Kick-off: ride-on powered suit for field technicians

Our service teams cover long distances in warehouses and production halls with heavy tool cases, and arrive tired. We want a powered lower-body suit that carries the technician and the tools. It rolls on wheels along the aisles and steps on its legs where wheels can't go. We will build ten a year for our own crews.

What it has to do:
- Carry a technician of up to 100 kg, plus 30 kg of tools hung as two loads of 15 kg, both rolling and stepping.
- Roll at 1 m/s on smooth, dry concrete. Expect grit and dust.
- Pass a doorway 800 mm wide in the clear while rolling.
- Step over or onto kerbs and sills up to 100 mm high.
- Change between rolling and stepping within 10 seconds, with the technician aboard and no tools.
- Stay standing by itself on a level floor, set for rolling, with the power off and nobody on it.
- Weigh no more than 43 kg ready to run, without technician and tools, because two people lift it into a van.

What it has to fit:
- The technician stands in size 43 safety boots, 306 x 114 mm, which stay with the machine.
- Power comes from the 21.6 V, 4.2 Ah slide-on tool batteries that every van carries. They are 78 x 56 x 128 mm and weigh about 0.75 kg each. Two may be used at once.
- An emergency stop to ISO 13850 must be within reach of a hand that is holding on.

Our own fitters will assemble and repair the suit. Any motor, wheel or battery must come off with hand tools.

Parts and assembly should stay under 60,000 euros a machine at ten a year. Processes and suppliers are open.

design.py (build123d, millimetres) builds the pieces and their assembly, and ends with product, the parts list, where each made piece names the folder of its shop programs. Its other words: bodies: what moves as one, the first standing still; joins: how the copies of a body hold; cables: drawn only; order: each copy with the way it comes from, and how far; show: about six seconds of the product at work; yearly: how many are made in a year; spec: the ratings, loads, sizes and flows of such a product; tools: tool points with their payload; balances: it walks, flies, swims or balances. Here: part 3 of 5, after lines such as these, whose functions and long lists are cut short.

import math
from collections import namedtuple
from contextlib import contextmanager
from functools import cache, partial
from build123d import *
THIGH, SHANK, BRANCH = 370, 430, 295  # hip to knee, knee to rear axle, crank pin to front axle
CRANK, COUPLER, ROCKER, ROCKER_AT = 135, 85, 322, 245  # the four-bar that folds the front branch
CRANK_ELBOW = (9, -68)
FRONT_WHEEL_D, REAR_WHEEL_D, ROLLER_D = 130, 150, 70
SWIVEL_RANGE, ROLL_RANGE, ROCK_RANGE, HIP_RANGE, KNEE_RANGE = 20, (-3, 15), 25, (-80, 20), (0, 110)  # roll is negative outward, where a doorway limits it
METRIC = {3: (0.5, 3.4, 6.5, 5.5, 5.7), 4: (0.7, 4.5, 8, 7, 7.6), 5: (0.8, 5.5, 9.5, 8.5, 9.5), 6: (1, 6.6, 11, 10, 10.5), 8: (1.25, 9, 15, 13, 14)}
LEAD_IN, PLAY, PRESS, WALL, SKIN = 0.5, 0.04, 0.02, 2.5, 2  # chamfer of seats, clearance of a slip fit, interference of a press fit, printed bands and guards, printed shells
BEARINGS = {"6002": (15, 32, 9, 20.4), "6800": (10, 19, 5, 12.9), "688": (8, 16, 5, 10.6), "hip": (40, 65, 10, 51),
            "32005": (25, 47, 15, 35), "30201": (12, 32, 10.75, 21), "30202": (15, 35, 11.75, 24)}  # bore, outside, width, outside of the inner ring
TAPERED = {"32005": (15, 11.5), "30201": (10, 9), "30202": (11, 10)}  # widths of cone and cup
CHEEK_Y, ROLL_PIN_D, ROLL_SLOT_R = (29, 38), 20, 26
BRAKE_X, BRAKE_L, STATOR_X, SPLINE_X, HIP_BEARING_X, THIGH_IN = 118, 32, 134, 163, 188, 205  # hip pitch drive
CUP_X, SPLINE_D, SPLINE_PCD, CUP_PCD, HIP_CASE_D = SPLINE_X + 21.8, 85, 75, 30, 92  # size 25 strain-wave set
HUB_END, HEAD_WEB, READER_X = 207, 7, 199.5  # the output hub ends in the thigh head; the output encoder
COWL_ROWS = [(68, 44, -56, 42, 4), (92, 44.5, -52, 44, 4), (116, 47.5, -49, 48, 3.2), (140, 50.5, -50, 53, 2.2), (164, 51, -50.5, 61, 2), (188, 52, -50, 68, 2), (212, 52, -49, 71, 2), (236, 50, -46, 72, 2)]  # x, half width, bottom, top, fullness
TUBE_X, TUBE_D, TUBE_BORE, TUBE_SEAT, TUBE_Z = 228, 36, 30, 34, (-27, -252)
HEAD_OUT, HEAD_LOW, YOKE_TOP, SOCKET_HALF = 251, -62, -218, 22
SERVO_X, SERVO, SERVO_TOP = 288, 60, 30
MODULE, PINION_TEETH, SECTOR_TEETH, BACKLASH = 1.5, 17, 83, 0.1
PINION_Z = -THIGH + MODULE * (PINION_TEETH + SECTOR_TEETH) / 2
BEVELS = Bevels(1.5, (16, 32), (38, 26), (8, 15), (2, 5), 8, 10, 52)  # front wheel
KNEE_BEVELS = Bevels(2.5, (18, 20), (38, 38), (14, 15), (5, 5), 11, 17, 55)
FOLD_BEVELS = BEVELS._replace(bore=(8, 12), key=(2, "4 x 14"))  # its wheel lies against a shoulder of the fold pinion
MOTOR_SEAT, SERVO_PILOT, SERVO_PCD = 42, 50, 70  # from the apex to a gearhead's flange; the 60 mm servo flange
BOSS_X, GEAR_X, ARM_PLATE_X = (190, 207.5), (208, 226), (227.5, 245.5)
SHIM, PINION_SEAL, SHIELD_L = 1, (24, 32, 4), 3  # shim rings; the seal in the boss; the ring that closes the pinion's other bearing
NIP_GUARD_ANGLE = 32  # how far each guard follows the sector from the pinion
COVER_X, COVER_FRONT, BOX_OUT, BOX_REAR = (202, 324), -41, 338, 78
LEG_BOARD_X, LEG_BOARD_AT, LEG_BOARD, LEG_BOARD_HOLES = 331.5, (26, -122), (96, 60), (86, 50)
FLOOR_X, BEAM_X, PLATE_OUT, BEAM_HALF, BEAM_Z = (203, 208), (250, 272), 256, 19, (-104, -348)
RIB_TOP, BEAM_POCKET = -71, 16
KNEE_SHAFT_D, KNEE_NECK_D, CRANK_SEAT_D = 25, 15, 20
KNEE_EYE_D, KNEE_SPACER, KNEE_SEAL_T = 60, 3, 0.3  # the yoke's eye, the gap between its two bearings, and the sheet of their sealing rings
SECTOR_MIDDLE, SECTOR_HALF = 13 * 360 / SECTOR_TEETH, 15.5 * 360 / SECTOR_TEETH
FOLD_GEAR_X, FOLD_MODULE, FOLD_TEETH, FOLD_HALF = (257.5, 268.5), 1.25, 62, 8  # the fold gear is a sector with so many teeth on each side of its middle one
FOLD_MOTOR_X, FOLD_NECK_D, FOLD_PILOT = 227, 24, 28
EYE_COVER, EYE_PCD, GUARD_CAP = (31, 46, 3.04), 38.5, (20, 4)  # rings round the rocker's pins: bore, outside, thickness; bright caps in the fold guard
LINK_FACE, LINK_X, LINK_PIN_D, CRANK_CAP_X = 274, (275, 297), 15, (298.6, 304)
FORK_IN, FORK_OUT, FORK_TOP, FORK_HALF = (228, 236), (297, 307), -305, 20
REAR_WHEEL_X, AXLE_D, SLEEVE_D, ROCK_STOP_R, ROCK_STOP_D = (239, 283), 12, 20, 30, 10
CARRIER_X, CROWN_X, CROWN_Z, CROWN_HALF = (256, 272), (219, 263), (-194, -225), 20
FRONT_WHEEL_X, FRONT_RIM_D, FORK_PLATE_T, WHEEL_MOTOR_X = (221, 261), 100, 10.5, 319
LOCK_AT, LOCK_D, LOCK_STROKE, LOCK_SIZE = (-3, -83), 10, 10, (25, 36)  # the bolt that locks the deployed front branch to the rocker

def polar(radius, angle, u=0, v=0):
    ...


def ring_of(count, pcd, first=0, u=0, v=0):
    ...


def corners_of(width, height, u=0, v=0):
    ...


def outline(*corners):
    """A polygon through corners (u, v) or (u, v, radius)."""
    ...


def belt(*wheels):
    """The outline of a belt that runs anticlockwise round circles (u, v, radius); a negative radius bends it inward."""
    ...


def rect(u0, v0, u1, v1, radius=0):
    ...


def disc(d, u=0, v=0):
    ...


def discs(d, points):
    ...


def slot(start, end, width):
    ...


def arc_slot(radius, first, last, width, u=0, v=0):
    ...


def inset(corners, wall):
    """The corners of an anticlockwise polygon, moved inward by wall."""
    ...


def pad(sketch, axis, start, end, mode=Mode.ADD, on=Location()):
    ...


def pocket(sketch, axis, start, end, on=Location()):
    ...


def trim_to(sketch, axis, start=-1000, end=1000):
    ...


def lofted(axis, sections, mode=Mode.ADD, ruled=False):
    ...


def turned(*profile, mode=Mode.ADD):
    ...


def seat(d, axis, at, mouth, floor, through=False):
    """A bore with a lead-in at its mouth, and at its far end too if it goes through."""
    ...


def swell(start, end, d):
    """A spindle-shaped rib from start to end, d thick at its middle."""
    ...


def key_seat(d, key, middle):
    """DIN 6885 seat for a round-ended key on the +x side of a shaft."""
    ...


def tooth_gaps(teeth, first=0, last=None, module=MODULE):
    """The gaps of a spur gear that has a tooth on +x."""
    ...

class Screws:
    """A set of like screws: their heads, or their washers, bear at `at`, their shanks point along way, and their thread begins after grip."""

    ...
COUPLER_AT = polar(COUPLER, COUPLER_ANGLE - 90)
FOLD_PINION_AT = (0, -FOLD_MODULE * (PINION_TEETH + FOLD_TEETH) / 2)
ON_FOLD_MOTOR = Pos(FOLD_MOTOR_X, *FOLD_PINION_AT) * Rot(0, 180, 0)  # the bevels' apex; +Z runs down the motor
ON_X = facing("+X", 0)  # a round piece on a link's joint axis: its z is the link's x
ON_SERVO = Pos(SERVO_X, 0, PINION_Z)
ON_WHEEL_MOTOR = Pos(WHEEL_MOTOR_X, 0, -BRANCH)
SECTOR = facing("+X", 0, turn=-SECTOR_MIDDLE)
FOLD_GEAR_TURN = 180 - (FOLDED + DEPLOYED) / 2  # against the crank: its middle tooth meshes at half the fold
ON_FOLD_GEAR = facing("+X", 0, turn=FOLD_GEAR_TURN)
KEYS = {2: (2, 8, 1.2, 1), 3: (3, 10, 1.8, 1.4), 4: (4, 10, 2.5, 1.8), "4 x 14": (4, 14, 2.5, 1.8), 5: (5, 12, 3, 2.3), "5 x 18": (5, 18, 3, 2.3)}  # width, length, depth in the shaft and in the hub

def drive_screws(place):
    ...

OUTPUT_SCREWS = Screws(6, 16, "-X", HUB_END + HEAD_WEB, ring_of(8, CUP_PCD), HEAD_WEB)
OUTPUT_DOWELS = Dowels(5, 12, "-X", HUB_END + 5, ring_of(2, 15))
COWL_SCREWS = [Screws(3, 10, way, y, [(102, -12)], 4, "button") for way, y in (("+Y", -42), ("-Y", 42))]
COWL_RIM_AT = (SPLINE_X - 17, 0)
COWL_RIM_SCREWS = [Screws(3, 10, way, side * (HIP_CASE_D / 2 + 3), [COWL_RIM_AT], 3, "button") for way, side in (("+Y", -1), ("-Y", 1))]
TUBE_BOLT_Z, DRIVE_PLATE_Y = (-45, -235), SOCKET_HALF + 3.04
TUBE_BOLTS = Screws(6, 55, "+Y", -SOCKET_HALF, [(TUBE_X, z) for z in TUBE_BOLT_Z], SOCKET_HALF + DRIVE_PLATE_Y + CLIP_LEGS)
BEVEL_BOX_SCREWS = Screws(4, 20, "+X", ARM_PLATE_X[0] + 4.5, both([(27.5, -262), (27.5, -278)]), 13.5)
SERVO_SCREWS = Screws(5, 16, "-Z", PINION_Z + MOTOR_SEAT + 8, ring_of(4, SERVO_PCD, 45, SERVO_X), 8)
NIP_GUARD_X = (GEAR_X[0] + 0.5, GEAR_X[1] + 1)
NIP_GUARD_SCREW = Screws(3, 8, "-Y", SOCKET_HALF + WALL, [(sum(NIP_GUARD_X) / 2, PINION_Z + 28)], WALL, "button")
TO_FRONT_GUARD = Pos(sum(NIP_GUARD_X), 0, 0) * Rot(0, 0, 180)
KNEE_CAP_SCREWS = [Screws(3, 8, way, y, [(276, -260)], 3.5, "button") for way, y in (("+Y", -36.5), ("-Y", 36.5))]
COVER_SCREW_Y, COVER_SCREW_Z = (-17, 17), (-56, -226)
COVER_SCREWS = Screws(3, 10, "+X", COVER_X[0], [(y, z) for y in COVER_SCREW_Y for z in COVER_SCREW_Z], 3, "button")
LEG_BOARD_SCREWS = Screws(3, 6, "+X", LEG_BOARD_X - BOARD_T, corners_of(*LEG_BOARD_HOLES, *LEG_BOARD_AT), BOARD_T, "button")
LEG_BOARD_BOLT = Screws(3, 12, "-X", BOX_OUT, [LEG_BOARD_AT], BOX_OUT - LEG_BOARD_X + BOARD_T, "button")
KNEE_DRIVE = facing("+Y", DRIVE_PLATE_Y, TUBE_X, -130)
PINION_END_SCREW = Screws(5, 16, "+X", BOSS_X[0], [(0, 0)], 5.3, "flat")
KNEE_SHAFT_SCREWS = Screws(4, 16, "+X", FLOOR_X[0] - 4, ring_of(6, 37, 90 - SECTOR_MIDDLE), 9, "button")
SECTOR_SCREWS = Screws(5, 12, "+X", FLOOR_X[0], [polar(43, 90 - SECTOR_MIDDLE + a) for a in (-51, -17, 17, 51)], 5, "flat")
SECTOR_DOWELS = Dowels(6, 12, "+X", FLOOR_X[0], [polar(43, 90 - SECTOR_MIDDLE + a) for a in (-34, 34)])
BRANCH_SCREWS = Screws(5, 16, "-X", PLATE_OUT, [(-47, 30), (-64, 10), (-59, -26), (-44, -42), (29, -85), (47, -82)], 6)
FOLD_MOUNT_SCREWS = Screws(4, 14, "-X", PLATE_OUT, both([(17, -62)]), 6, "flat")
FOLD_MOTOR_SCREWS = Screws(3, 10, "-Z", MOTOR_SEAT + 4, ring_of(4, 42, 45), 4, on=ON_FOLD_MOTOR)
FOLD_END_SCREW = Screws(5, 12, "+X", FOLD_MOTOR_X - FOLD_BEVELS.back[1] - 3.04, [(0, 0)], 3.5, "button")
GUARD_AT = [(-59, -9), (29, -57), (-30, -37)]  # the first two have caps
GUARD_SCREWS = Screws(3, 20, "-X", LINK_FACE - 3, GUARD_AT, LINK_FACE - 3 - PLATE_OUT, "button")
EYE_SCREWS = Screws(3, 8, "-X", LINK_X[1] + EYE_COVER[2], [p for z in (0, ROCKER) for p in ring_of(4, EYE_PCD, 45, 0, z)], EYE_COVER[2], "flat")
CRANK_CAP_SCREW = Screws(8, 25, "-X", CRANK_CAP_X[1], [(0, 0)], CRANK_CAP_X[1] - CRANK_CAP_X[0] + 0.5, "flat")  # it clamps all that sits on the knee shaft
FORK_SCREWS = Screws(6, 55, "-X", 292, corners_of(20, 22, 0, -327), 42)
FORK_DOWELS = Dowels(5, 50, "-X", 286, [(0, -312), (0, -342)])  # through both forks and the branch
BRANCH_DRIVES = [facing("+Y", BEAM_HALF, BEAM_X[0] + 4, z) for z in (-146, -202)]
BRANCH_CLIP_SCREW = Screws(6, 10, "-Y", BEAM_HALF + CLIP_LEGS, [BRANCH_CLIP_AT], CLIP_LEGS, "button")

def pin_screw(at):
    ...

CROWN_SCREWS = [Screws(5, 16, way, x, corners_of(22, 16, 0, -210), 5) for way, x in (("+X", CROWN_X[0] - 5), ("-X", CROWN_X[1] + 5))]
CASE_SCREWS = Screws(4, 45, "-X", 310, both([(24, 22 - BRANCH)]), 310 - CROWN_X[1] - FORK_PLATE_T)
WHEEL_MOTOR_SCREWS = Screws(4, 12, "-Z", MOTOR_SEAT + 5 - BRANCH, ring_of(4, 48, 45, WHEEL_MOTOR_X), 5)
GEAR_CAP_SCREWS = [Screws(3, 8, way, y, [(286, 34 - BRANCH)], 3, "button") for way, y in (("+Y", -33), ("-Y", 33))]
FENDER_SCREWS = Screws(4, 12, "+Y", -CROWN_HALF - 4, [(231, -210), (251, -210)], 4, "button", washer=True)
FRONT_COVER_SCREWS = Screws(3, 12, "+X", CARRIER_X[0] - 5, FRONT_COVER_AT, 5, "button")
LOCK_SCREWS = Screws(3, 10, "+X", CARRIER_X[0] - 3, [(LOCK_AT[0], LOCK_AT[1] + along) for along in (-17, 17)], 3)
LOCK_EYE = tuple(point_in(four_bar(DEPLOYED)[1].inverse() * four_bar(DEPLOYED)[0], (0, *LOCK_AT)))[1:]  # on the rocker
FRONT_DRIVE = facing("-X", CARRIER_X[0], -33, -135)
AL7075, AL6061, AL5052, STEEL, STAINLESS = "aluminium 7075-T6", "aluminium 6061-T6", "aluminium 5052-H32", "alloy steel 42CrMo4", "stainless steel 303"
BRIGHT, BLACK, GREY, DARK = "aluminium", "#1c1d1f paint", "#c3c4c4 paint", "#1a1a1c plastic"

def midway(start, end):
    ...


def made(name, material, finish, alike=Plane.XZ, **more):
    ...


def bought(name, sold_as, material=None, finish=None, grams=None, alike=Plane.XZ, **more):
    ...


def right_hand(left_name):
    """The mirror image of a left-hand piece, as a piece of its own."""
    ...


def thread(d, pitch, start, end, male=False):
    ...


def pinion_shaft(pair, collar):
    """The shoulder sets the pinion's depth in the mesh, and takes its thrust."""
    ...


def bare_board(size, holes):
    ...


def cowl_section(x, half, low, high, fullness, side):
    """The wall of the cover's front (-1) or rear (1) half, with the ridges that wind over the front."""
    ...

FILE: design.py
def hip_cover(side):
    rows = [row for a, b in zip(COWL_ROWS, COWL_ROWS[1:]) for row in (a, [(p + q) / 2 for p, q in zip(a, b)])] + COWL_ROWS[-1:]
    with BuildPart() as part:
        lofted("X", [(row[0], cowl_section(*row, side)) for row in rows])
        pocket(outline((60, 20), (96, 20, 10), (120, 50), (120, 80), (60, 80)), "Y", -70, 70)  # room for the trunnion as the leg rolls
        pocket(outline((60, -39), (76, -39), (76, -10), (89, 10), (89, 70), (60, 70)), "Z", -70, 70)  # the roll nut and the cables' way in
        pocket(rect(60, -70, 76, -41), "Y", -70, 0)
        pocket(outline((-70, -70), (70, -70), (70, 19), (-70, 71)), "X", THIGH_IN - 4, 240)  # the hood stays clear of the thigh
        pad(disc(11, 102, -12), "Y", side * CHEEK_Y[1], side * 43.5)
        pad(disc(12, *COWL_RIM_AT), "Y", side * HIP_CASE_D / 2, side * 50)
        for screws in (COWL_SCREWS, COWL_RIM_SCREWS):
            screws[side > 0].clear(12)
    return part.part


@made("Left front hip cover", "PA12", GREY, None)
def make_left_front_hip_cover():
    return hip_cover(-1)


@made("Left rear hip cover", "PA12", GREY, None)
def make_left_rear_hip_cover():
    return hip_cover(1)


make_right_front_hip_cover = right_hand("Left front hip cover")
make_right_rear_hip_cover = right_hand("Left rear hip cover")


# ---------------------------------------------------------------- thigh and knee drive
@made("Thigh head", AL7075, "#a9aaa8 paint")
def make_thigh_head():
    face = HIP_BEARING_X + BEARINGS["hip"][2]
    half = [(SOCKET_HALF, HEAD_LOW), (SOCKET_HALF, -24, 8), (30, -12, 8), (30, 26, 6)]
    with BuildPart() as part:
        pad(outline(*half, *[(-c[0], *c[1:]) for c in half[::-1]]), "X", THIGH_IN, HEAD_OUT)
        pad(disc(47 - PLAY), "X", face, THIGH_IN)
        pad(disc(51), "X", READER_X + 4, THIGH_IN)
        seat(BEARINGS["hip"][0] + 0.02, "X", (0, 0), face, HUB_END)
        room = [(18, -22, 6), (26.5, -11, 6), (26.5, 22.5, 7)]
        pocket(outline(*room, *[(-c[0], *c[1:]) for c in room[::-1]]), "X", HEAD_OUT, HUB_END + HEAD_WEB)
        OUTPUT_DOWELS.ream(HUB_END, HUB_END + HEAD_WEB)
        seat(TUBE_SEAT, "Z", (TUBE_X, 0), HEAD_LOW, TUBE_Z[0])
        OUTPUT_SCREWS.clear()
        TUBE_BOLTS.clear(close=True)
        COVER_SCREWS.tap()
    return part.part


@made("Thigh tube", AL7075, BRIGHT)
def make_thigh_tube():
    top, low = TUBE_Z[0] - 0.5, TUBE_Z[1] + 0.5
    with BuildPart() as part:
        turned((TUBE_BORE, low), (TUBE_SEAT - PLAY, low, LEAD_IN), (TUBE_SEAT - PLAY, YOKE_TOP), (TUBE_D, YOKE_TOP), (TUBE_D, HEAD_LOW), (TUBE_SEAT - PLAY, HEAD_LOW), (TUBE_SEAT - PLAY, top, LEAD_IN), (TUBE_BORE, top))
        TUBE_BOLTS.clear(piece=Pos(TUBE_X, 0, 0), close=True)
    return part.part

@bought("Cable tie", "cable tie 3.6 x 200, black", "PA6", DARK, 1, Plane.XY, flexible=True)
def make_cable_tie():
    with BuildPart() as part:
        pad(disc(TUBE_D + 2.4) - disc(TUBE_D), "Z", -1.8, 1.8)
        pad(rect(TUBE_D / 2, -3.2, TUBE_D / 2 + 4.6, 3.2), "Z", -3.1, 3.1)
    return part.part


@made("Drive plate", AL5052, BRIGHT, Plane.YZ.offset(TUBE_X))
def make_drive_plate():
    with BuildPart() as part:
        pad(rect(TUBE_X - 19, -247, TUBE_X + 19, -34, 6), "Y", SOCKET_HALF, DRIVE_PLATE_Y)
        TUBE_BOLTS.clear()
        pocket([slot((TUBE_X, z), (TUBE_X, z - 20), 22) for z in (-68, -184)], "Y", SOCKET_HALF, DRIVE_PLATE_Y)
        drive_screws(KNEE_DRIVE).tap(3.04)
    return part.part


KNEE_CONE_X = (BEAM_X[0] - SHIM - 2 * BEARINGS["32005"][2] - KNEE_SPACER, BEAM_X[0] - SHIM)  # their back faces
KNEE_CUP_X = (KNEE_CONE_X[0] + BEARINGS["32005"][2], KNEE_CONE_X[1] - BEARINGS["32005"][2])
KNEE_EYE_IN = KNEE_CUP_X[0] - TAPERED["32005"][1]
# The pinion's cones are clamped against its shoulders, one through a shim that is chosen to give the pair their play; no screw loads the rollers.
PINION_CONE_X = (BOSS_X[0] + PINION_SEAL[2] + 1, ARM_PLATE_X[1] + 2)  # their back faces
PINION_CUP_X = (PINION_CONE_X[0] + BEARINGS["30201"][2], PINION_CONE_X[1] - BEARINGS["30202"][2])
PINION_SHOULDERS = (PINION_CONE_X[0] + TAPERED["30201"][0] + SHIM, PINION_CONE_X[1] - TAPERED["30202"][0] - SHIELD_L)


@made("Knee yoke", AL7075, BRIGHT)
def make_knee_yoke():
    inner, outer = ARM_PLATE_X
    top = PINION_Z + MOTOR_SEAT
    with BuildPart() as part:
        pad(belt((0, -THIGH, KNEE_EYE_D / 2), (33, -335, -12), (24, -296, 9), (33, top, 0), (-33, top, 0), (-24, -296, 9), (-33, -335, -12)), "X", inner, outer)
        pad(disc(KNEE_EYE_D, 0, -THIGH), "X", KNEE_EYE_IN, inner)
        pad(belt((0, PINION_Z, SOCKET_HALF), (SOCKET_HALF, YOKE_TOP, 0), (-SOCKET_HALF, YOKE_TOP, 0)), "X", THIGH_IN, outer)
        pad(rect(-SOCKET_HALF, top + 1, SOCKET_HALF, YOKE_TOP), "X", outer, outer + 4)
        pad(belt((0, PINION_Z, SOCKET_HALF), (SOCKET_HALF, PINION_Z + 26, 0), (-SOCKET_HALF, PINION_Z + 26, 0)), "X", *BOSS_X)
        pocket(rect(BOSS_X[1], PINION_Z - 40, inner, PINION_Z + 22, 6.5), "Y", -SOCKET_HALF, SOCKET_HALF)
        pad(disc(KNEE_BEVELS.room - 0.1, 0, PINION_Z), "X", outer, outer + 2)
        seat(TUBE_SEAT, "Z", (TUBE_X, 0), YOKE_TOP, TUBE_Z[1])
        pocket(disc(24, TUBE_X, 0), "Z", TUBE_Z[1], TUBE_Z[1] - 16)
        for mouth, floor in zip((KNEE_EYE_IN, outer), KNEE_CUP_X):
            seat(BEARINGS["32005"][1] - PRESS, "X", (0, -THIGH), mouth, floor)
        pocket(disc(41, 0, -THIGH), "X", *KNEE_CUP_X)
        seat(BEARINGS["30202"][1] - PRESS, "X", (0, PINION_Z), outer + 2, PINION_CUP_X[1])
        seat(BEARINGS["30201"][1] - PRESS, "X", (0, PINION_Z), BOSS_X[0], PINION_CUP_X[0])
        pocket(disc(29.5, 0, PINION_Z), "X", inner, outer)
        pocket(disc(18.5, 0, PINION_Z), "X", *BOSS_X)  # close round the pinion's shoulder, to keep the grease in
        TUBE_BOLTS.clear(close=True)
        NIP_GUARD_SCREW.tap()
        NIP_GUARD_SCREW.tap(piece=TO_FRONT_GUARD)
        BEVEL_BOX_SCREWS.clear(4.5)
        COVER_SCREWS.tap()
    return part.part


@made("Knee spacer", STEEL, "steel")
def make_knee_spacer():
    with BuildPart() as part:
        turned((KNEE_SHAFT_D + 0.1, 0, 0.3), (31, 0), (31, KNEE_SPACER), (KNEE_SHAFT_D + 0.1, KNEE_SPACER))
    return part.part


@bought("Knee seal", "sheet steel sealing ring for tapered roller bearing 32005, sealing on the cup", "steel", "zinc steel", 4)
def make_knee_seal():
    """It is clamped on the cone's back, and its lip runs 0.1 mm from the cup."""
    sheet, lip = KNEE_SEAL_T, TAPERED["32005"][0] - TAPERED["32005"][1] - 0.1
    with BuildPart() as part:
        turned((KNEE_SHAFT_D + 0.1, -sheet), (36, -sheet), (46.4, 1.2), (46.4, lip), (46.4 - 2 * sheet, lip), (46.4 - 2 * sheet, 1.4), (36, 0), (KNEE_SHAFT_D + 0.1, 0))
    return part.part


@made("Nip guard", "PA12", BLACK, midway(*NIP_GUARD_X))
def make_nip_guard():
    """One on each side of the yoke closes the pinion in, and follows the sector's tips at 1 mm."""
    inner, end = MODULE * (SECTOR_TEETH + 2) / 2 + 1, 90 - NIP_GUARD_ANGLE
    with BuildPart() as part:
        pad(outline((SOCKET_HALF, PINION_Z + 33), (SOCKET_HALF, PINION_Z + 4), (16, PINION_Z - 3), (16, PINION_Z - 20), polar(inner - 6, end, 0, -THIGH), (*polar(inner + 3, end, 0, -THIGH), 1),
                    (SOCKET_HALF + WALL, PINION_Z - 2, 20), (SOCKET_HALF + WALL, PINION_Z + 33, 1)), "X", *NIP_GUARD_X)
        pocket(disc(2 * inner, 0, -THIGH), "X", *NIP_GUARD_X)
        NIP_GUARD_SCREW.clear()
    return part.part


WHEEL_BACK, WHEEL_FRONT = SERVO_X - KNEE_BEVELS.back[1], SERVO_X - KNEE_BEVELS.front
KNEE_KEY_X = (WHEEL_BACK + WHEEL_FRONT) / 2 - 1
PINION_TIP = MODULE * (PINION_TEETH + 2)
PINION_JOURNALS = {12: (BOSS_X[0] + PINION_END_SCREW.grip, PINION_SHOULDERS[0]), 15: (PINION_SHOULDERS[1], WHEEL_FRONT - 0.46)}  # diameter: from, to; ground after hardening
BEVEL_END_SCREW = Screws(6, 16, "-X", WHEEL_FRONT + 3.04, [(0, 0)], 3.5, "button")


@made("Knee pinion", STEEL, "steel")
def make_knee_pinion(grinding=0):
    """grinding: what the lathe leaves on the journals' diameters."""
    small, large = (d + grinding for d in PINION_JOURNALS)
    (start, first), (second, end) = PINION_JOURNALS.values()
    with BuildPart() as part:
        turned((0, start), (small, start, 0.3), (small, first), (18, first), (18, GEAR_X[0]), (PINION_TIP, GEAR_X[0]), (PINION_TIP, GEAR_X[1] + 1), (19.5, GEAR_X[1] + 1),
               (19.5, second), (large, second), (large, end, LEAD_IN), (0, end))
        pocket(tooth_gaps(PINION_TEETH), "Z", GEAR_X[0], GEAR_X[1] + 1)
        key_seat(15, KEYS["5 x 18"], KNEE_KEY_X)
        PINION_END_SCREW.tap(piece=ON_X)
        BEVEL_END_SCREW.tap(piece=ON_X)
    return part.part


@made("Pinion cap", STAINLESS, "stainless steel")
def make_pinion_cap():
    """It presses the small cone on, and the seal runs on its rim."""
    length = PINION_CONE_X[0] - BOSS_X[0]
    with BuildPart() as part:
        turned((5.5, length), (5.5, 2.85), (11.2, 0), (PINION_SEAL[0], 0, 0.3), (PINION_SEAL[0], length - 0.5), (18, length - 0.5), (18, length))
    return part.part


@made("Pinion shield", STEEL, "steel")
def make_pinion_shield():
    """It runs in the yoke's bore with a narrow gap, between the teeth and the large bearing."""
    with BuildPart() as part:
        turned((15 + PLAY, 0, 0.3), (29, 0), (29, SHIELD_L - 1), (20, SHIELD_L - 1), (20, SHIELD_L), (15 + PLAY, SHIELD_L))
    return part.part


def end_washer(d, screw):
    with BuildPart() as part:
        pad(disc(d), "Z", 0, 3.04)
        pocket(disc(METRIC[screw.d][1]), "Z", 0, 3.04)
    return part.part


@made("End washer", "stainless steel 304", "stainless steel")
def make_end_washer():
    return end_washer(22, BEVEL_END_SCREW)


@made("Fold washer", "stainless steel 304", "stainless steel")
def make_fold_washer():
    return end_washer(20, FOLD_END_SCREW)


def spacer(length):
    with BuildPart() as part:
        turned((15 + PLAY, 0, 0.3), (20, 0), (20, length), (15 + PLAY, length))
    return part.part


@made("Pinion spacer", AL7075, BRIGHT)
def make_pinion_spacer():
    return spacer(WHEEL_BACK - PINION_CONE_X[1])


@made("Bevel box", AL7075, BRIGHT)
def make_bevel_box():
    face, top = ARM_PLATE_X[1], PINION_Z + MOTOR_SEAT
    with BuildPart() as part:
        pad(belt((0, PINION_Z, 29.5), (24, -283, 9), (33, top, 0), (-33, top, 0), (-24, -283, 9)), "X", face, SERVO_X - 6)
        neck = [(27.5, PINION_Z + 10, 6), (27.5, top - 15, 5), (33, top - 15), (33, top)]
        pad(outline(*neck, *[(-c[0], *c[1:]) for c in neck[::-1]]), "X", SERVO_X - 6, SERVO_X + 27.5)
        pad(outline((SERVO_X, -33), (SERVO_X + 30, -33, 8), (SERVO_X + 30, 33, 8), (SERVO_X, 33)), "Z", top - 15, top)
        trim_to(outline((face, -33), (SERVO_X + 30, -33, 8), (SERVO_X + 30, 33, 8), (face, 33)), "Z")
        seat(KNEE_BEVELS.room, "X", (0, PINION_Z), face, SERVO_X - 9)
        seat(SERVO_PILOT, "Z", (SERVO_X, 0), top, PINION_Z + 13)
        pocket(rect(face + 3, -19, SERVO_X - 28, 19, 5), "Z", top, top - 12)
        BEVEL_BOX_SCREWS.tap()
        SERVO_SCREWS.tap()
        for screws in KNEE_CAP_SCREWS:
            screws.tap()
    return part.part


KNEE_SERVO = "AC servo motor 48 V 400 W, 1.27 N m, with brake and multi-turn absolute encoder, planetary gearbox 60 mm, 35 to 1, 40 N m rated, 64 N m peak"
SERVO_STEPS = (MOTOR_SEAT, 108, 262, SERVO_TOP - PINION_Z)  # from the pinion's axis: gearhead, motor, encoder cap, top


def servo_section():
    half = SERVO / 2
    return outline(*[p for k in range(4) for p in ((*polar(math.hypot(half, half - 11), 90 * k + 45 - 12.6), 1), (*polar(math.hypot(half, half - 11) - 6.4, 90 * k + 45), 3), (*polar(math.hypot(half, half - 11), 90 * k + 45 + 12.6), 1))])


@bought("Knee gearhead", KNEE_SERVO, "steel", "steel", 800)
def make_knee_gearhead():
    low, high = SERVO_STEPS[:2]
    with BuildPart() as part:
        turned((17.1, low - 3), (SERVO_PILOT - PLAY, low - 3, LEAD_IN), (SERVO_PILOT - PLAY, low), (SERVO, low), (SERVO, high), (0, high), (0, low + 10), (17.1, low + 10))
        pad(rect(-SERVO / 2, -SERVO / 2, SERVO / 2, SERVO / 2, 6) - disc(20), "Z", low, low + 8)
        SERVO_SCREWS.clear(piece=ON_SERVO)
    return part.part


@bought("Knee motor", KNEE_SERVO, "steel and aluminium", "#141416 paint", 1500)
def make_knee_motor():
    with BuildPart() as part:
        pad(servo_section(), "Z", *SERVO_STEPS[1:3])
    return part.part


@bought("Knee encoder cap", KNEE_SERVO, "aluminium", "#b4b4b0 paint", 130)
def make_knee_encoder_cap():
    low, top = SERVO_STEPS[2:]
    half = SERVO / 2
    with BuildPart() as part:
        pad(outline(*[p for k in range(4) for p in (polar(math.hypot(half, half - 12), 90 * k + 45 - 14), polar(math.hypot(half, half - 12), 90 * k + 45 + 14))]), "Z", low, top)
        chamfer(part.edges().group_by(Axis.Z)[-1], 1.5)
        pocket(rect(-40, -40, 40, 40) - rect(-half + 0.6, -half + 0.6, half - 0.6, half - 0.6), "Z", low + 7, low + 8)
        pocket(discs(10, ring_of(4, SERVO_PCD, 45)), "Z", low, top)  # the corners are fluted for the flange's screws and their driver
    return part.part


@bought("Gearhead shaft", KNEE_SERVO, "steel", "steel", 45)
def make_gearhead_shaft():
    return pinion_shaft(KNEE_BEVELS, 17)


def dome(start, top, axis_z, rows, mode=Mode.ADD):
    """A cap that runs straight from start to its first row (x, half width, depth under the axis, radius), and closes through the others."""
    sections = [(x, outline((-half, top), (-half, axis_z - low, radius), (half, axis_z - low, radius), (half, top))) for x, half, low, radius in rows]
    pad(sections[0][1], "X", start, rows[0][0], mode)
    lofted("X", sections, mode)


@made("Knee cap", "PA12", GREY)
def make_knee_cap():
    top = -236
    with BuildPart() as part:
        dome(229, top, PINION_Z, [(286, 36.5, 32.2, 32), (299, 36.5, 30.5, 33), (311, 36.4, 22.5, 33), (319.5, 35.5, 3, 30), (323.5, 29, -25, 18)])
        dome(228, top + 1, PINION_Z, [(286, 34.2, 30, 29.7), (298, 34.2, 28.3, 30.7), (309, 34.2, 20.8, 30.7), (316.8, 33.6, 1.5, 27), (321, 28.5, -25.5, 14)], Mode.SUBTRACT)
        pocket(outline((220, -262), (220, -340), (251, -340), (251, -304, 10), (236, -272)), "Y", -40, 40)
        for screws, side in zip(KNEE_CAP_SCREWS, (-1, 1)):
            pad(disc(9, 276, -260), "Y", side * 33, side * 35)
            screws.clear()
    return part.part


@made("Left thigh cover", "PA12", GREY, None)
def make_left_thigh_cover():
    inner, outer = COVER_X
    top, bulge = -20, COVER_FRONT - 4
    plan = [(inner, 30), (inner, COVER_FRONT, 22), (outer + 2, COVER_FRONT, 24), (outer + 2, 30)]
    band = [(262, COVER_FRONT), (280, bulge, 20), (BOX_OUT, bulge, 22), (BOX_OUT, BOX_REAR), (262, BOX_REAR)]
    with BuildPart() as part:
        pad(outline(*plan), "Z", -258, top)
        swell((250, COVER_FRONT + 5, top + 62), (250, COVER_FRONT + 5, top - 62), 26)
        pocket([outline(*inset(plan, SKIN)), rect(190, 21, 340, 40)], "Z", -260, 50)
        pocket(rect(190, -60, 340, 40), "Z", top, 50)
        pocket(outline((222, -260), (340, -260), (340, -235.2), (268, -235.2, 30), (222, -258)), "Y", -60, 40)  # seam with the knee cap
        pocket(outline((272, 0), (272, -184, 20), (340, -184), (340, 0)), "Y", -60, 40)  # the servo's window
        pocket(rect(170, -186, 224, -88, 18), "Y", -60, 40)  # the tube's window
        pocket([disc(90), rect(-10, -46, 40, 0)], "X", 190, THIGH_IN + 0.5)
        with BuildPart():  # the band that holds the leg board
            pad(outline(*band[:4], (BOX_OUT - WALL, BOX_REAR), (BOX_OUT - WALL, bulge + WALL, 19.5), (280, bulge + WALL, 17), (266, COVER_FRONT + 2), (262, COVER_FRONT + 2)), "Z", -186, -78)
            trim_to(outline((-50, -87), (-50, -153), (-20, -158, 60), (BOX_REAR + 1, -184), (BOX_REAR + 1, -80)), "X")
        pad(discs(8, [*corners_of(*LEG_BOARD_HOLES, *LEG_BOARD_AT), LEG_BOARD_AT]), "X", LEG_BOARD_X, BOX_OUT - 1)
        pad(discs(9, [(y, z) for y in COVER_SCREW_Y for z in COVER_SCREW_Z]), "X", inner + 1, THIGH_IN)
        for screws in (COVER_SCREWS, LEG_BOARD_BOLT):
            screws.clear()
        LEG_BOARD_SCREWS.nest()
    return part.part


make_right_thigh_cover = right_hand("Left thigh cover")
ON_LEG_BOARD = Plane((LEG_BOARD_X, *LEG_BOARD_AT), x_dir=(0, 1, 0), z_dir=(-1, 0, 0)).location


@made("Leg board", "FR4", "green")
def make_leg_board():
    return bare_board(LEG_BOARD, [*corners_of(*LEG_BOARD_HOLES), (0, 0)])


# ---------------------------------------------------------------- knee, rear branch and fold
@made("Left knee housing", AL7075, BLACK, None)
def make_left_knee_housing():
    floor = belt((71.9, -26.2, -24), (0, 0, 52), (-38, 48, 8), (-65, 14, 9), (-61, -29, 9), (10, -98, 8), (49, -82, 8))
    with BuildPart() as part:
        pad(floor, "X", FLOOR_X[0], BEAM_X[0])
        pocket(outline((-36, -120), (23, -120), (23, -75, 7), (90, -72), (90, 90), (-36, 90), (-39, 24, 6), (-55, 14, 6), (-58, 2, 5), (-66, 0, 5), (-64, -17, 5), (-52, -19, 6), (-36, -38, 8)), "X", FLOOR_X[1], BEAM_X[0])
        pocket(rect(-17, -76, 17, -32, 14), "X", *FLOOR_X)
        seat(KNEE_SHAFT_D, "X", (0, 0), *FLOOR_X)
        KNEE_SHAFT_SCREWS.clear()
        SECTOR_SCREWS.clear()
        SECTOR_DOWELS.ream(*FLOOR_X)
        BRANCH_SCREWS.tap()
    return part.part


make_right_knee_housing = right_hand("Left knee housing")
SECTOR_TIP = MODULE * (SECTOR_TEETH + 2) / 2


def sector_blank():
    edge = polar(SECTOR_TIP + 10, SECTOR_HALF)
    with BuildPart() as part:
        pad(belt((0, 0, 23), (edge[0], -edge[1], 0), (100, -edge[1], 0), (100, edge[1], 0), (*edge, 0)), "Z", *GEAR_X)
        trim_to(disc(2 * SECTOR_TIP), "Z")
        pocket(disc(110), "Z", GEAR_X[1], GEAR_X[0] + 7)
        pad(disc(31), "Z", GEAR_X[0], KNEE_CONE_X[0] - KNEE_SEAL_T)
        pocket([arc_slot(29.5, -42, 42, 12), disc(13, 45.5)], "Z", *GEAR_X)
        SECTOR_DOWELS.ream(GEAR_X[0], GEAR_X[0] + 7, piece=SECTOR)
        seat(KNEE_SHAFT_D, "Z", (0, 0), GEAR_X[0], KNEE_CONE_X[0] - KNEE_SEAL_T, through=True)
        for screws in (KNEE_SHAFT_SCREWS, SECTOR_SCREWS):
            screws.tap(7, SECTOR)
    return part.part


@made("Knee sector", STEEL, "blackened steel")
def make_knee_sector():
    with BuildPart() as part:
        add(sector_blank())
        pocket(tooth_gaps(SECTOR_TEETH, -17, 17), "Z", *GEAR_X)
    return part.part


@made("Knee shaft", AL7075, BRIGHT)
def make_knee_shaft():
    start, step, end = FLOOR_X[0] - 4, BEAM_X[0] - SHIM / 2, CRANK_CAP_X[1] - CRANK_CAP_SCREW.grip
    with BuildPart() as part:
        turned((17, start), (45, start, 1), (45, FLOOR_X[0]), (KNEE_SHAFT_D, FLOOR_X[0]), (KNEE_SHAFT_D, step, 0.3), (KNEE_NECK_D, step), (KNEE_NECK_D, end, LEAD_IN), (0, end),
               (0, start + 43.1), (17, start + 38))
        KNEE_SHAFT_SCREWS.clear(piece=SECTOR)
        CRANK_CAP_SCREW.tap(piece=SECTOR)
    return part.part


@made("Crank sleeve", AL7075, BRIGHT)
def make_crank_sleeve():
    """The crank's journal. It passes the end screw's force on to the branch, and through it to the knee's cones."""
    bore, journal = KNEE_NECK_D + 0.1, CRANK_SEAT_D - 0.06  # with room for the hard anodising
    with BuildPart() as part:
        turned((bore, PLATE_OUT, 0.3), (journal, PLATE_OUT), (journal, CRANK_CAP_X[0], LEAD_IN), (bore, CRANK_CAP_X[0]))
    return part.part


KNEE_PLATE = [(70.5, -32, -35), (0, 0, 42), (-46, 32, 8), (-65, 14, 9), (-61, -29, 9)]


@made("Left rear branch", AL7075, BRIGHT, None)
def make_left_rear_branch():
    top, low = BEAM_Z
    holes = [(side * 7.5, z) for side in (-1, 1) for z in (-124, -140, -156, -172, -188, -204, -220, -272, -288)]
    with BuildPart() as part:
        pad(belt(*KNEE_PLATE, (-BEAM_HALF - 20, top - 6, -20), (-BEAM_HALF + 2, low + 2, 2), (BEAM_HALF - 2, low + 2, 2), (BEAM_HALF + 14, top - 12, -14), (49, -82, 8)), "X", *BEAM_X)
        pocket(outline((-90, top - 30), (-BEAM_HALF, top - 30), (-BEAM_HALF, RIB_TOP, 5), (BEAM_HALF, RIB_TOP, 5), (BEAM_HALF, top - 30), (90, top - 30), (90, 60), (-90, 60)), "X", PLATE_OUT, BEAM_X[1])
        pad(disc(32, 0, -ROCKER_AT), "X", BEAM_X[1], LINK_FACE)
        pocket([rect(-14, -233, 14, top - 10, 5), rect(-14, -300, 14, -262, 5)], "X", BEAM_X[0], BEAM_X[0] + BEAM_POCKET)
        pocket(outline((-52, -2, 5), (-50, -22, 5), (-28, -26, 5), (-30, 20, 5)), "X", BEAM_X[0], PLATE_OUT - 2)
        pocket(discs(9, holes), "X", *BEAM_X)
        seat(KNEE_NECK_D, "X", (0, 0), BEAM_X[0], PLATE_OUT)
        seat(FOLD_NECK_D, "X", FOLD_PINION_AT, BEAM_X[0], PLATE_OUT)
        FORK_DOWELS.ream(*BEAM_X[::-1])
        seat(LINK_PIN_D, "X", (0, -ROCKER_AT), LINK_FACE, LINK_FACE - 8)
        pin_screw((0, -ROCKER_AT)).tap(LINK_FACE - 8 - BEAM_X[0])
        for screws in (BRANCH_SCREWS, FOLD_MOUNT_SCREWS, FORK_SCREWS):
            screws.clear()
        GUARD_SCREWS.tap(PLATE_OUT - BEAM_X[0])
        BRANCH_CLIP_SCREW.tap()
        for place in BRANCH_DRIVES:
            drive_screws(place).tap(BEAM_HALF - 14)
    return part.part


make_right_rear_branch = right_hand("Left rear branch")
FOLD_DRIVE = "brushless gear motor 48 V 100 W with brake and multi-turn absolute encoder, planetary gearbox 35 mm, 80 to 1, 8 N m rated, 12 N m peak"
FOLD_WHEEL_X = (FOLD_MOTOR_X - FOLD_BEVELS.back[1], FOLD_MOTOR_X - FOLD_BEVELS.front)
FOLD_NECK_X = (FOLD_WHEEL_X[1] + 1.2, FOLD_GEAR_X[0] - 1)  # between the flanges of its bushes
FOLD_KEY_X = sum(FOLD_WHEEL_X) / 2 + 0.2
FOLD_PINION_TIP, FOLD_TIP = FOLD_MODULE * (PINION_TEETH + 2), FOLD_MODULE * (FOLD_TEETH + 2) / 2  # a diameter and a radius


@made("Fold mount", AL7075, BRIGHT)
def make_fold_mount():
    """Holds the fold motor square to the pinion's shaft, which runs in its neck."""
    face, axis = BEAM_X[0], FOLD_PINION_AT[1]
    seat_z = axis - MOTOR_SEAT
    with BuildPart() as part:
        pad(belt((0, axis, FOLD_NECK_D / 2 + 2), (-17, axis - 12, 5), (-22, seat_z, 0), (22, seat_z, 0), (17, axis - 12, 5)), "X", face - 12, face)
        pad(rect(-19, seat_z, 19, seat_z + 10), "X", FOLD_MOTOR_X - 18.5, face)
        pad(disc(FOLD_NECK_D - PLAY, 0, axis), "X", *FOLD_NECK_X)
        seat(FOLD_PILOT, "Z", (FOLD_MOTOR_X, 0), seat_z, axis - 14)
        seat(17, "X", FOLD_PINION_AT, *FOLD_NECK_X[::-1], through=True)
        FOLD_MOUNT_SCREWS.tap(12)
        FOLD_MOTOR_SCREWS.tap()
    return part.part


@bought("Fold gearhead", FOLD_DRIVE, "steel", "steel", 240)
def make_fold_gearhead():
    with BuildPart() as part:
        turned((10.1, MOTOR_SEAT - 3), (FOLD_PILOT - PLAY, MOTOR_SEAT - 3, LEAD_IN), (FOLD_PILOT - PLAY, MOTOR_SEAT), (35, MOTOR_SEAT), (35, 88), (0, 88), (0, MOTOR_SEAT + 10), (10.1, MOTOR_SEAT + 10))
        pad(rect(-18, -18, 18, 18, 2) - disc(20), "Z", MOTOR_SEAT, MOTOR_SEAT + 4)
        FOLD_MOTOR_SCREWS.clear(piece=ON_FOLD_MOTOR)
    return part.part


FOLD_MOTOR_END = 166


@bought("Fold motor", FOLD_DRIVE, "steel", "#18191b paint", 380)
def make_fold_motor():
    with BuildPart() as part:
        turned((0, 88), (36, 88, 0.4), (36, 138), (34, 138), (34, 140), (36, 140), (36, FOLD_MOTOR_END, 3), (0, FOLD_MOTOR_END))
    return part.part


@bought("Fold motor shaft", FOLD_DRIVE, "steel", "steel", 16)
def make_fold_motor_shaft():
    return pinion_shaft(BEVELS, 10)


FOLD_JOURNALS = {FOLD_BEVELS.bore[1] - PLAY / 2: (FOLD_WHEEL_X[0] + 0.5, FOLD_WHEEL_X[1]), LINK_PIN_D - PLAY: (FOLD_WHEEL_X[1], FOLD_GEAR_X[0])}  # diameter: from, to; ground after hardening


@made("Fold pinion", STEEL, "steel")
def make_fold_pinion(grinding=0):
    """The end screw draws the bevel wheel against the shoulder, which leaves the bushes 0.2 mm of end play. grinding: what the lathe leaves on the diameters."""
    small, large = (d + grinding for d in FOLD_JOURNALS)
    (start, shoulder), _ = FOLD_JOURNALS.values()
    with BuildPart() as part:
        turned((0, start), (small, start, LEAD_IN), (small, shoulder), (large, shoulder, 0.2), (large, FOLD_GEAR_X[0]), (FOLD_PINION_TIP, FOLD_GEAR_X[0]), (FOLD_PINION_TIP, FOLD_GEAR_X[1]),
               (9, FOLD_GEAR_X[1]), (9, shoulder + 7), (0, shoulder + 4.3))
        pocket(tooth_gaps(PINION_TEETH, module=FOLD_MODULE), "Z", *FOLD_GEAR_X)
        key_seat(FOLD_BEVELS.bore[1], KEYS[FOLD_BEVELS.key[1]], FOLD_KEY_X)
        FOLD_END_SCREW.tap(piece=ON_X)
    return part.part


CRANK_SCREWS = Screws(5, 20, "+X", FOLD_GEAR_X[0] + 5.5, ring_of(4, 40, FOLD_GEAR_TURN + 45), LINK_X[0] - FOLD_GEAR_X[0] - 5.5)


def fold_gear_blank():
    start, end = FOLD_GEAR_X
    edge = (FOLD_HALF + 0.5) * 360 / FOLD_TEETH
    with BuildPart() as part:
        pad(outline((0, 0), polar(60, -edge), (60, -40), (60, 40), polar(60, edge)), "Z", start, end)
        trim_to(disc(2 * FOLD_TIP), "Z")
        pad(disc(52), "Z", start, LINK_X[0])
        pocket(discs(22, [polar(27, angle) for angle in (90, 180, 270)]), "Z", start, LINK_X[0])
        seat(23, "Z", (0, 0), start, LINK_X[0])
        CRANK_SCREWS.clear(5.5, ON_FOLD_GEAR)
    return part.part


@made("Fold gear", STEEL, "steel")
def make_fold_gear():
    with BuildPart() as part:
        add(fold_gear_blank())
        pocket(tooth_gaps(FOLD_TEETH, -FOLD_HALF - 1, FOLD_HALF + 1, FOLD_MODULE), "Z", *FOLD_GEAR_X)
    return part.part


GUARD_TOP = LINK_FACE - 1


@made("Left fold guard", "PA12", BLACK, None)
def make_left_fold_guard():
    wheels, (cap, deep) = [*KNEE_PLATE, (-44, -42, 7), (*FOLD_PINION_AT, 18), (*GUARD_AT[1], GUARD_CAP[0] / 2 + 2)], GUARD_CAP
    with BuildPart() as part:
        pad(belt(*wheels), "X", PLATE_OUT, GUARD_TOP)
        pocket(belt(*[(u, v, r - 1.6) for u, v, r in wheels]), "X", PLATE_OUT, GUARD_TOP - 2)
        pad(discs(9, GUARD_AT), "X", PLATE_OUT, GUARD_TOP)
        pad(discs(cap + 3, GUARD_AT[:2]), "X", GUARD_TOP - deep - 1.5, GUARD_TOP)
        pocket(discs(cap + 0.4, GUARD_AT[:2]), "X", GUARD_TOP - deep, GUARD_TOP)
        pocket(disc(54), "X", PLATE_OUT, GUARD_TOP)
        GUARD_SCREWS.clear(2)
    return part.part


@made("Guard cap", AL6061, BRIGHT)
def make_guard_cap():
    """It spreads the screw's force on the printed guard."""
    d, thick = GUARD_CAP
    with BuildPart() as part:
        turned((3.4, 0), (d, 0), (d, thick, 0.4), (7, thick, 0.3), (7, thick - 2), (3.4, thick - 2))
        pocket(discs(2, ring_of(4, 14, 45)), "Z", 0, thick)
    return part.part


make_right_fold_guard = right_hand("Left fold guard")


def link_eye(at, bore):
    seat(bore, "X", at, LINK_X[1], LINK_X[0], through=True)


def link_pockets(sketch):
    for face, floor in ((LINK_X[0], LINK_X[0] + 10), (LINK_X[1], LINK_X[1] - 10)):
        pocket(sketch, "X", face, floor)


@made("Crank", AL7075, BRIGHT, midway(*LINK_X))
def make_crank():
    y, z = CRANK_ELBOW
    with BuildPart() as part:
        pad(belt((0, 0, 26), (y - 54, z, -42), (0, -CRANK, 23), (y, z, 40)), "X", *LINK_X)
        link_pockets(belt((5, -36, 7), (y - 54, z, -45.5), (7, -104, 7), (y, z, 36.5)))
        link_eye((0, 0), 23)
        link_eye((0, -CRANK), 17)
        CRANK_SCREWS.tap(LINK_X[1] - LINK_X[0])
    return part.part


def rocker_band(half, first, last):
    """The rocker's S between two circles on its line; its bends have a radius of 52 at their middle."""
    return belt((*first, half), (-4, 128, 52 + half), (6, 242, half - 52), (*last, half), (6, 242, 52 + half), (-4, 128, half - 52))


@made("Rocker", AL7075, BRIGHT, midway(*LINK_X))
def make_rocker():
    boss = belt((*LOCK_EYE, 9.5), *[(*polar(19, angle, *LOCK_EYE), 0) for angle in (98, 190)])  # round the lock's eye, run into the wall
    hollow = (rocker_band(20.5, (17, 41), (-26, 286)) - boss).face()
    corners = [corner for corner in hollow.vertices() if 12 < math.dist((corner.X, corner.Y), LOCK_EYE) < 19]
    with BuildPart() as part:
        pad(rocker_band(23, (0, 0), (0, ROCKER)), "X", *LINK_X)
        link_pockets(hollow.fillet_2d(3.5, corners))
        link_eye(LOCK_EYE, LOCK_D)
        for at in ((0, 0), (0, ROCKER)):
            link_eye(at, 17)
        for piece in (Location(), Pos(sum(LINK_X), 0, 0) * Rot(0, 0, 180)):  # on both faces, as it serves either leg
            EYE_SCREWS.tap(piece=piece)
    return part.part


@made("Eye cover", AL6061, BRIGHT)
def make_eye_cover():
    """It keeps grit from the flange of the rocker's bush, and lies close round the pin's head."""
    bore, outside, thick = EYE_COVER
    with BuildPart() as part:
        pad(disc(outside) - disc(bore), "Z", 0, thick)
        Screws(3, EYE_SCREWS.length, "-Z", thick, ring_of(4, EYE_PCD, 45), thick, "flat").clear()
    return part.part


@made("Link pin", STAINLESS, "stainless steel")
def make_link_pin():
    head = LINK_X[1] + 1.1
    with BuildPart() as part:
        turned((9, LINK_FACE - 8), (LINK_PIN_D - PLAY, LINK_FACE - 8, LEAD_IN), (LINK_PIN_D - PLAY, head), (30, head), (30, 301, 0.8), (9, 301))
    return part.part

@made("Crank cap", STAINLESS, "stainless steel")
def make_crank_cap():
    inner, outer = CRANK_CAP_X
    with BuildPart() as part:
        turned((9, inner), (30, inner), (30, outer, 0.8), (17.92, outer), (9, outer - 4.46))
    return part.part


@made("Inner fork", AL7075, BRIGHT)
def make_inner_fork():
    with BuildPart() as part:
        pad(belt((0, -SHANK, 15), (14, -SHANK + 28, 8), (FORK_HALF - 2, FORK_TOP - 2, 2), (2 - FORK_HALF, FORK_TOP - 2, 2), (-14, -SHANK + 28, 8)), "X", FORK_IN[0], BEAM_X[0])
        pocket(rect(-30, -SHANK - 20, 30, BEAM_Z[1]), "X", FORK_IN[1], BEAM_X[0])
        pocket([disc(AXLE_D + 0.1, 0, -SHANK), arc_slot(ROCK_STOP_R, 90 - ROCK_RANGE, 90 + ROCK_RANGE, ROCK_STOP_D + 0.1, 0, -SHANK), rect(-11, -388, 11, -356, 5)], "X", *FORK_IN)
        FORK_SCREWS.tap(BEAM_X[0] - FORK_IN[0])
        FORK_DOWELS.ream(BEAM_X[0], FORK_IN[0])
    return part.part


@made("Outer fork", AL7075, BRIGHT)
def make_outer_fork():
    with BuildPart() as part:
        pad(belt((0, -SHANK, 14), (FORK_HALF, -350, 4), (FORK_HALF - 2, FORK_TOP - 2, 2), (2 - FORK_HALF, FORK_TOP - 2, 2), (-FORK_HALF, -350, 4)), "X", BEAM_X[1], FORK_OUT[1])
        pocket(rect(-30, -SHANK - 20, 30, BEAM_Z[1]), "X", BEAM_X[1], FORK_OUT[0])
        pocket([belt((side * 6.5, -405, 3.5), (side * 10.5, -360, 7.5)) for side in (-1, 1)], "X", FORK_OUT[1], FORK_OUT[1] - 4)
        pocket(rect(-5.05, -SHANK - 6.1, 5.05, -SHANK + 6.1, 3.3), "X", *FORK_OUT)  # takes the flats of the hub motor's axle
        pocket(rect(-30, -323, 30, FORK_TOP + 1), "X", FORK_OUT[1], FORK_OUT[1] - 15)
        FORK_SCREWS.clear(15)
        FORK_DOWELS.ream(BEAM_X[1], FORK_OUT[1])
    return part.part


HUB_MOTOR = "geared hub motor 6 inch, 48 V 250 W, Hall sensors, spring-applied brake, with tyre"
AXLE_X = (209, 316)


@bought("Hub motor axle", HUB_MOTOR, "steel", "steel", 620, threads=[thread(AXLE_D, 1.75, AXLE_X[0], AXLE_X[0] + 9, True), thread(AXLE_D, 1.75, AXLE_X[1] - 10, AXLE_X[1], True)])
def make_hub_motor_axle():
    inner, outer = REAR_WHEEL_X
    with BuildPart() as part:
        turned((0, AXLE_X[0]), (AXLE_D, AXLE_X[0], 0.8), (AXLE_D, FORK_IN[1]), (18, FORK_IN[1]), (18, inner + 8), (84, inner + 8), (84, outer - 8), (18, outer - 8), (18, outer + 3), (AXLE_D, outer + 3),
               (AXLE_D, AXLE_X[1], 0.8), (0, AXLE_X[1]))
        pocket([rect(-7, side * 5, 7, side * 7) for side in (-1, 1)], "Z", FORK_OUT[0], AXLE_X[1])
    return part.part


@bought("Hub motor rim", HUB_MOTOR, "aluminium", "#222326 paint", 520)
def make_hub_motor_rim():
    inner, outer = REAR_WHEEL_X
    with BuildPart() as part:
        turned((18.1, inner), (40, inner), (60, inner + 3), (96, inner + 3), (100, inner), (104, inner), (104, outer), (100, outer), (96, outer - 3), (60, outer - 3), (40, outer), (18.1, outer),
               (18.1, outer - 7), (85, outer - 7), (85, inner + 7), (18.1, inner + 7))
    return part.part


@bought("Rear tyre", HUB_MOTOR, "rubber NR", "#8b8d8c rubber", 310)
def make_rear_tyre():
    inner, outer = REAR_WHEEL_X
    with BuildPart() as part:
        revolve(Plane.XZ * outline((52, inner), (REAR_WHEEL_D / 2, inner, 13), (REAR_WHEEL_D / 2, outer, 13), (52, outer)), Axis.Z)
        grooves = [rect(REAR_WHEEL_D / 2 - 5, -1.5, REAR_WHEEL_D, 1.5).rotate(Axis.Z, 15 * k) for k in range(24)]
        pocket(grooves, "Z", inner, inner + 17)
        pocket([groove.rotate(Axis.Z, 7.5) for groove in grooves], "Z", outer - 17, outer)
    return part.part


@made("Pivot sleeve", "phosphor bronze", "bronze")
def make_pivot_sleeve():
    with BuildPart() as part:
        turned((AXLE_D + 0.1, 0, 0.3), (26, 0), (26, 1.5), (SLEEVE_D - PLAY, 1.5), (SLEEVE_D - PLAY, 11, LEAD_IN), (AXLE_D + 0.1, 11, 0.3))
    return part.part


# ---------------------------------------------------------------- front branch
ON_FRONT_AXLE = Pos(0, 0, -BRANCH)


@made("Left front carrier", AL7075, BRIGHT, None)
def make_left_front_carrier():
    inner, outer = CARRIER_X
    top, low = CROWN_Z
    rail_holes = [(-80, -100), (-80, -116), (-79, -132), (-77, -148), (-71, -163), (-58, -32), (-46, -18)]
    with BuildPart() as part:
        pad(belt((0, 0, 23), (-20, -28, 34), (-50, -70, 38), (-56, -146, 30), (-CROWN_HALF - 12, top - 8, -12), (-CROWN_HALF + 2, low + 2, 2), (CROWN_HALF - 2, low + 2, 2), (CROWN_HALF - 2, top, 2), (26, -168, -22), (28, -44, -24)), "X", CROWN_X[0], outer)
        pocket(rect(-100, top, 40, 40), "X", CROWN_X[0], inner)
        pocket(rect(-40, low - 1, 40, top), "X", CROWN_X[1], outer)
        pad([disc(40), disc(40, *COUPLER_AT)], "X", outer, LINK_FACE)
        pad(disc(20, *LOCK_AT), "X", inner, LINK_FACE)
        pocket([outline((-73, -93, 6), (-71, -160, 14), (-37, -175, 5), (-37, -93, 6)), rect(-29, -119, -14, -92, 5), rect(-29, -187, -3, -131, 5),
                outline((-44, -40, 5), (-26, -60, 5), (-3, -60, 5), (-3, -22, 5), (-22, -16, 5))], "X", inner, outer)
        pocket(discs(7, rail_holes), "X", inner, outer)
        pocket(disc(13, 0, -210), "X", *CROWN_X)
        for at in ((0, 0), COUPLER_AT):
            seat(LINK_PIN_D, "X", at, LINK_FACE, LINK_FACE - 8)
            pin_screw(at).tap(LINK_FACE - 8 - inner)
        seat(LOCK_D, "X", LOCK_AT, inner, LINK_FACE)
        for screws in (*CROWN_SCREWS, LOCK_SCREWS, FENDER_SCREWS, FRONT_COVER_SCREWS, drive_screws(FRONT_DRIVE)):
            screws.tap()
    return part.part


make_right_front_carrier = right_hand("Left front carrier")


# The bolt passes from the carrier into the rocker, 50 mm from their pin. The two then stand as one, and floor and kerb no longer load the fold drive.
LOCK = "bistable solenoid bolt with two coils, 24 V 20 W pulsed, hardened 10 mm bolt, 10 mm stroke, with position switch"


@bought("Lock solenoid", LOCK, "steel and copper", "zinc steel", 85, Plane.XZ.offset(-LOCK_AT[0]))
def make_lock_solenoid():
    face, (d, length) = CARRIER_X[0], LOCK_SIZE
    with BuildPart() as part:
        pad(disc(d, *LOCK_AT), "X", face - length, face)
        pad(slot(*[(LOCK_AT[0], LOCK_AT[1] + along) for along in (-17, 17)], 9), "X", face - 3, face)
        pocket(disc(LOCK_D, *LOCK_AT), "X", face, face - 22)
        LOCK_SCREWS.clear()
    return part.part


@bought("Lock bolt", LOCK, "hardened steel", "bright steel", 24)
def make_lock_bolt():
    back = CARRIER_X[0] - 22
    with BuildPart() as part:
        turned((0, back), (LOCK_D - 0.1, back), (LOCK_D - 0.1, LINK_FACE - 2), (LOCK_D - 2, LINK_FACE), (0, LINK_FACE))
    return part.part


def fork_plate_side(boss):
    return belt((0, -BRANCH, boss), (CROWN_HALF - 3, CROWN_Z[0] - 3, 3), (3 - CROWN_HALF, CROWN_Z[0] - 3, 3))


@made("Inner wheel plate", AL7075, BRIGHT)
def make_inner_wheel_plate():
    face = CROWN_X[0]
    with BuildPart() as part:
        pad(fork_plate_side(22), "X", face - FORK_PLATE_T, face)
        seat(BEARINGS["6002"][1] - PRESS, "X", (0, -BRANCH), face, face - BEARINGS["6002"][2])
        pocket([disc(28, 0, -BRANCH), rect(-12, -268, 12, -232, 5)], "X", face - FORK_PLATE_T, face)
        CROWN_SCREWS[0].clear(5.5)
    return part.part


@made("Outer wheel plate", AL7075, BRIGHT)
def make_outer_wheel_plate():
    face, back = CROWN_X[1], CROWN_X[1] + FORK_PLATE_T
    with BuildPart() as part:
        pad(belt((0, -BRANCH, 29), (24, 22 - BRANCH, 6), (CROWN_HALF - 3, CROWN_Z[0] - 3, 3), (3 - CROWN_HALF, CROWN_Z[0] - 3, 3), (-24, 22 - BRANCH, 6)), "X", face, back)
        pad(disc(BEVELS.room - 0.1, 0, -BRANCH), "X", back, back + 2)
        seat(BEARINGS["6002"][1] - PRESS, "X", (0, -BRANCH), face, face + BEARINGS["6002"][2])
        pocket([disc(28, 0, -BRANCH), rect(-12, -252, 12, -232, 5)], "X", face, back + 2)
        CROWN_SCREWS[1].clear(5.5)
        CASE_SCREWS.tap(FORK_PLATE_T)
    return part.part


@made("Wheel gear case", AL6061, BRIGHT)
def make_wheel_gear_case():
    face, top = CROWN_X[1] + FORK_PLATE_T, MOTOR_SEAT - BRANCH
    with BuildPart() as part:
        pad(belt((0, -BRANCH, 29.5), (24, 22 - BRANCH, 6), (30, top, 0), (-30, top, 0), (-24, 22 - BRANCH, 6)), "X", face, WHEEL_MOTOR_X - 2)
        neck = [(17, -BRANCH - 17, 17), (17, top - 15, 5), (23, top - 15), (23, top)]
        pad(outline(*neck, *[(-c[0], *c[1:]) for c in neck[::-1]]), "X", WHEEL_MOTOR_X - 2, WHEEL_MOTOR_X + 17)
        pad(outline((WHEEL_MOTOR_X - 2, -23), (WHEEL_MOTOR_X + 22.5, -23, 5.5), (WHEEL_MOTOR_X + 22.5, 23, 5.5), (WHEEL_MOTOR_X - 2, 23)), "Z", top - 15, top)
        seat(BEVELS.room, "X", (0, -BRANCH), face, WHEEL_MOTOR_X - 5)
        pocket(disc(26, 0, -BRANCH), "X", face, WHEEL_MOTOR_X + 2)
        pocket(disc(29, WHEEL_MOTOR_X, 0), "Z", top, 12 - BRANCH)
        pocket(rect(face + 3, -19, WHEEL_MOTOR_X - 23, 19, 5), "Z", top, top - 13)
        seat(30, "Z", (WHEEL_MOTOR_X, 0), top, top - 3.5)
        CASE_SCREWS.clear(8)
        for screws in (WHEEL_MOTOR_SCREWS, *GEAR_CAP_SCREWS):
            screws.tap()
    return part.part


@made("Gear cap", "PA12", GREY)
def make_gear_cap():
    top = MOTOR_SEAT - BRANCH
    with BuildPart() as part:
        dome(276, top, -BRANCH, [(317, 33, 32.5, 30), (329, 31.5, 29, 29), (339, 29, 21, 25), (345, 23, -2, 16)])
        dome(275, top + 1, -BRANCH, [(317, 30.6, 30.2, 27.8), (328, 29.2, 27, 26.8), (337.5, 26.8, 19.2, 22.8), (342.7, 21.5, -3, 14)], Mode.SUBTRACT)
        for screws, side in zip(GEAR_CAP_SCREWS, (-1, 1)):
            pad(disc(9, 286, 34 - BRANCH), "Y", side * 30, side * 32)
            screws.clear()
    return part.part


WHEEL_MOTOR = "brushless gear motor 48 V 150 W with encoder and brake, planetary gearbox 35 mm, 20 to 1"


@bought("Wheel gearhead", WHEEL_MOTOR, "steel", "#3a3b3d paint", 240)
def make_wheel_gearhead():
    with BuildPart() as part:
        turned((10.1, MOTOR_SEAT - 3), (30 - PLAY, MOTOR_SEAT - 3, LEAD_IN), (30 - PLAY, MOTOR_SEAT), (35, MOTOR_SEAT), (35, 88), (0, 88), (0, MOTOR_SEAT + 10), (10.1, MOTOR_SEAT + 10))
        pad(rect(-21, -21, 21, 21, 4) - disc(20), "Z", MOTOR_SEAT, MOTOR_SEAT + 5)
        WHEEL_MOTOR_SCREWS.clear(piece=ON_WHEEL_MOTOR)
    return part.part


@bought("Wheel motor", WHEEL_MOTOR, "steel", "steel", 270)
def make_wheel_motor():
    with BuildPart() as part:
        turned((0, 88), (35, 88, 0.5), (35, 126), (0, 126))
    return part.part


@bought("Wheel motor boot", WHEEL_MOTOR, "rubber NBR", "#1d1e20 rubber", 90)
def make_wheel_motor_boot():
    with BuildPart() as part:
        turned((0, 126), (38, 126, 1), (38, 166), (30, 178), (0, 178))  # brake and encoder lie under it
    return part.part


@bought("Wheel motor shaft", WHEEL_MOTOR, "steel", "steel", 16)
def make_wheel_motor_shaft():
    return pinion_shaft(BEVELS, 10)


FRONT_BEVEL_BACK, FRONT_BEVEL_FRONT = WHEEL_MOTOR_X - BEVELS.back[1], WHEEL_MOTOR_X - BEVELS.front
AXLE_END_SCREW = Screws(6, 16, "-X", FRONT_BEVEL_FRONT + 3.04, [(0, 0)], 3.5, "button")
AXLE_KEYS = (sum(FRONT_WHEEL_X) / 2, FRONT_BEVEL_BACK + 6.5)
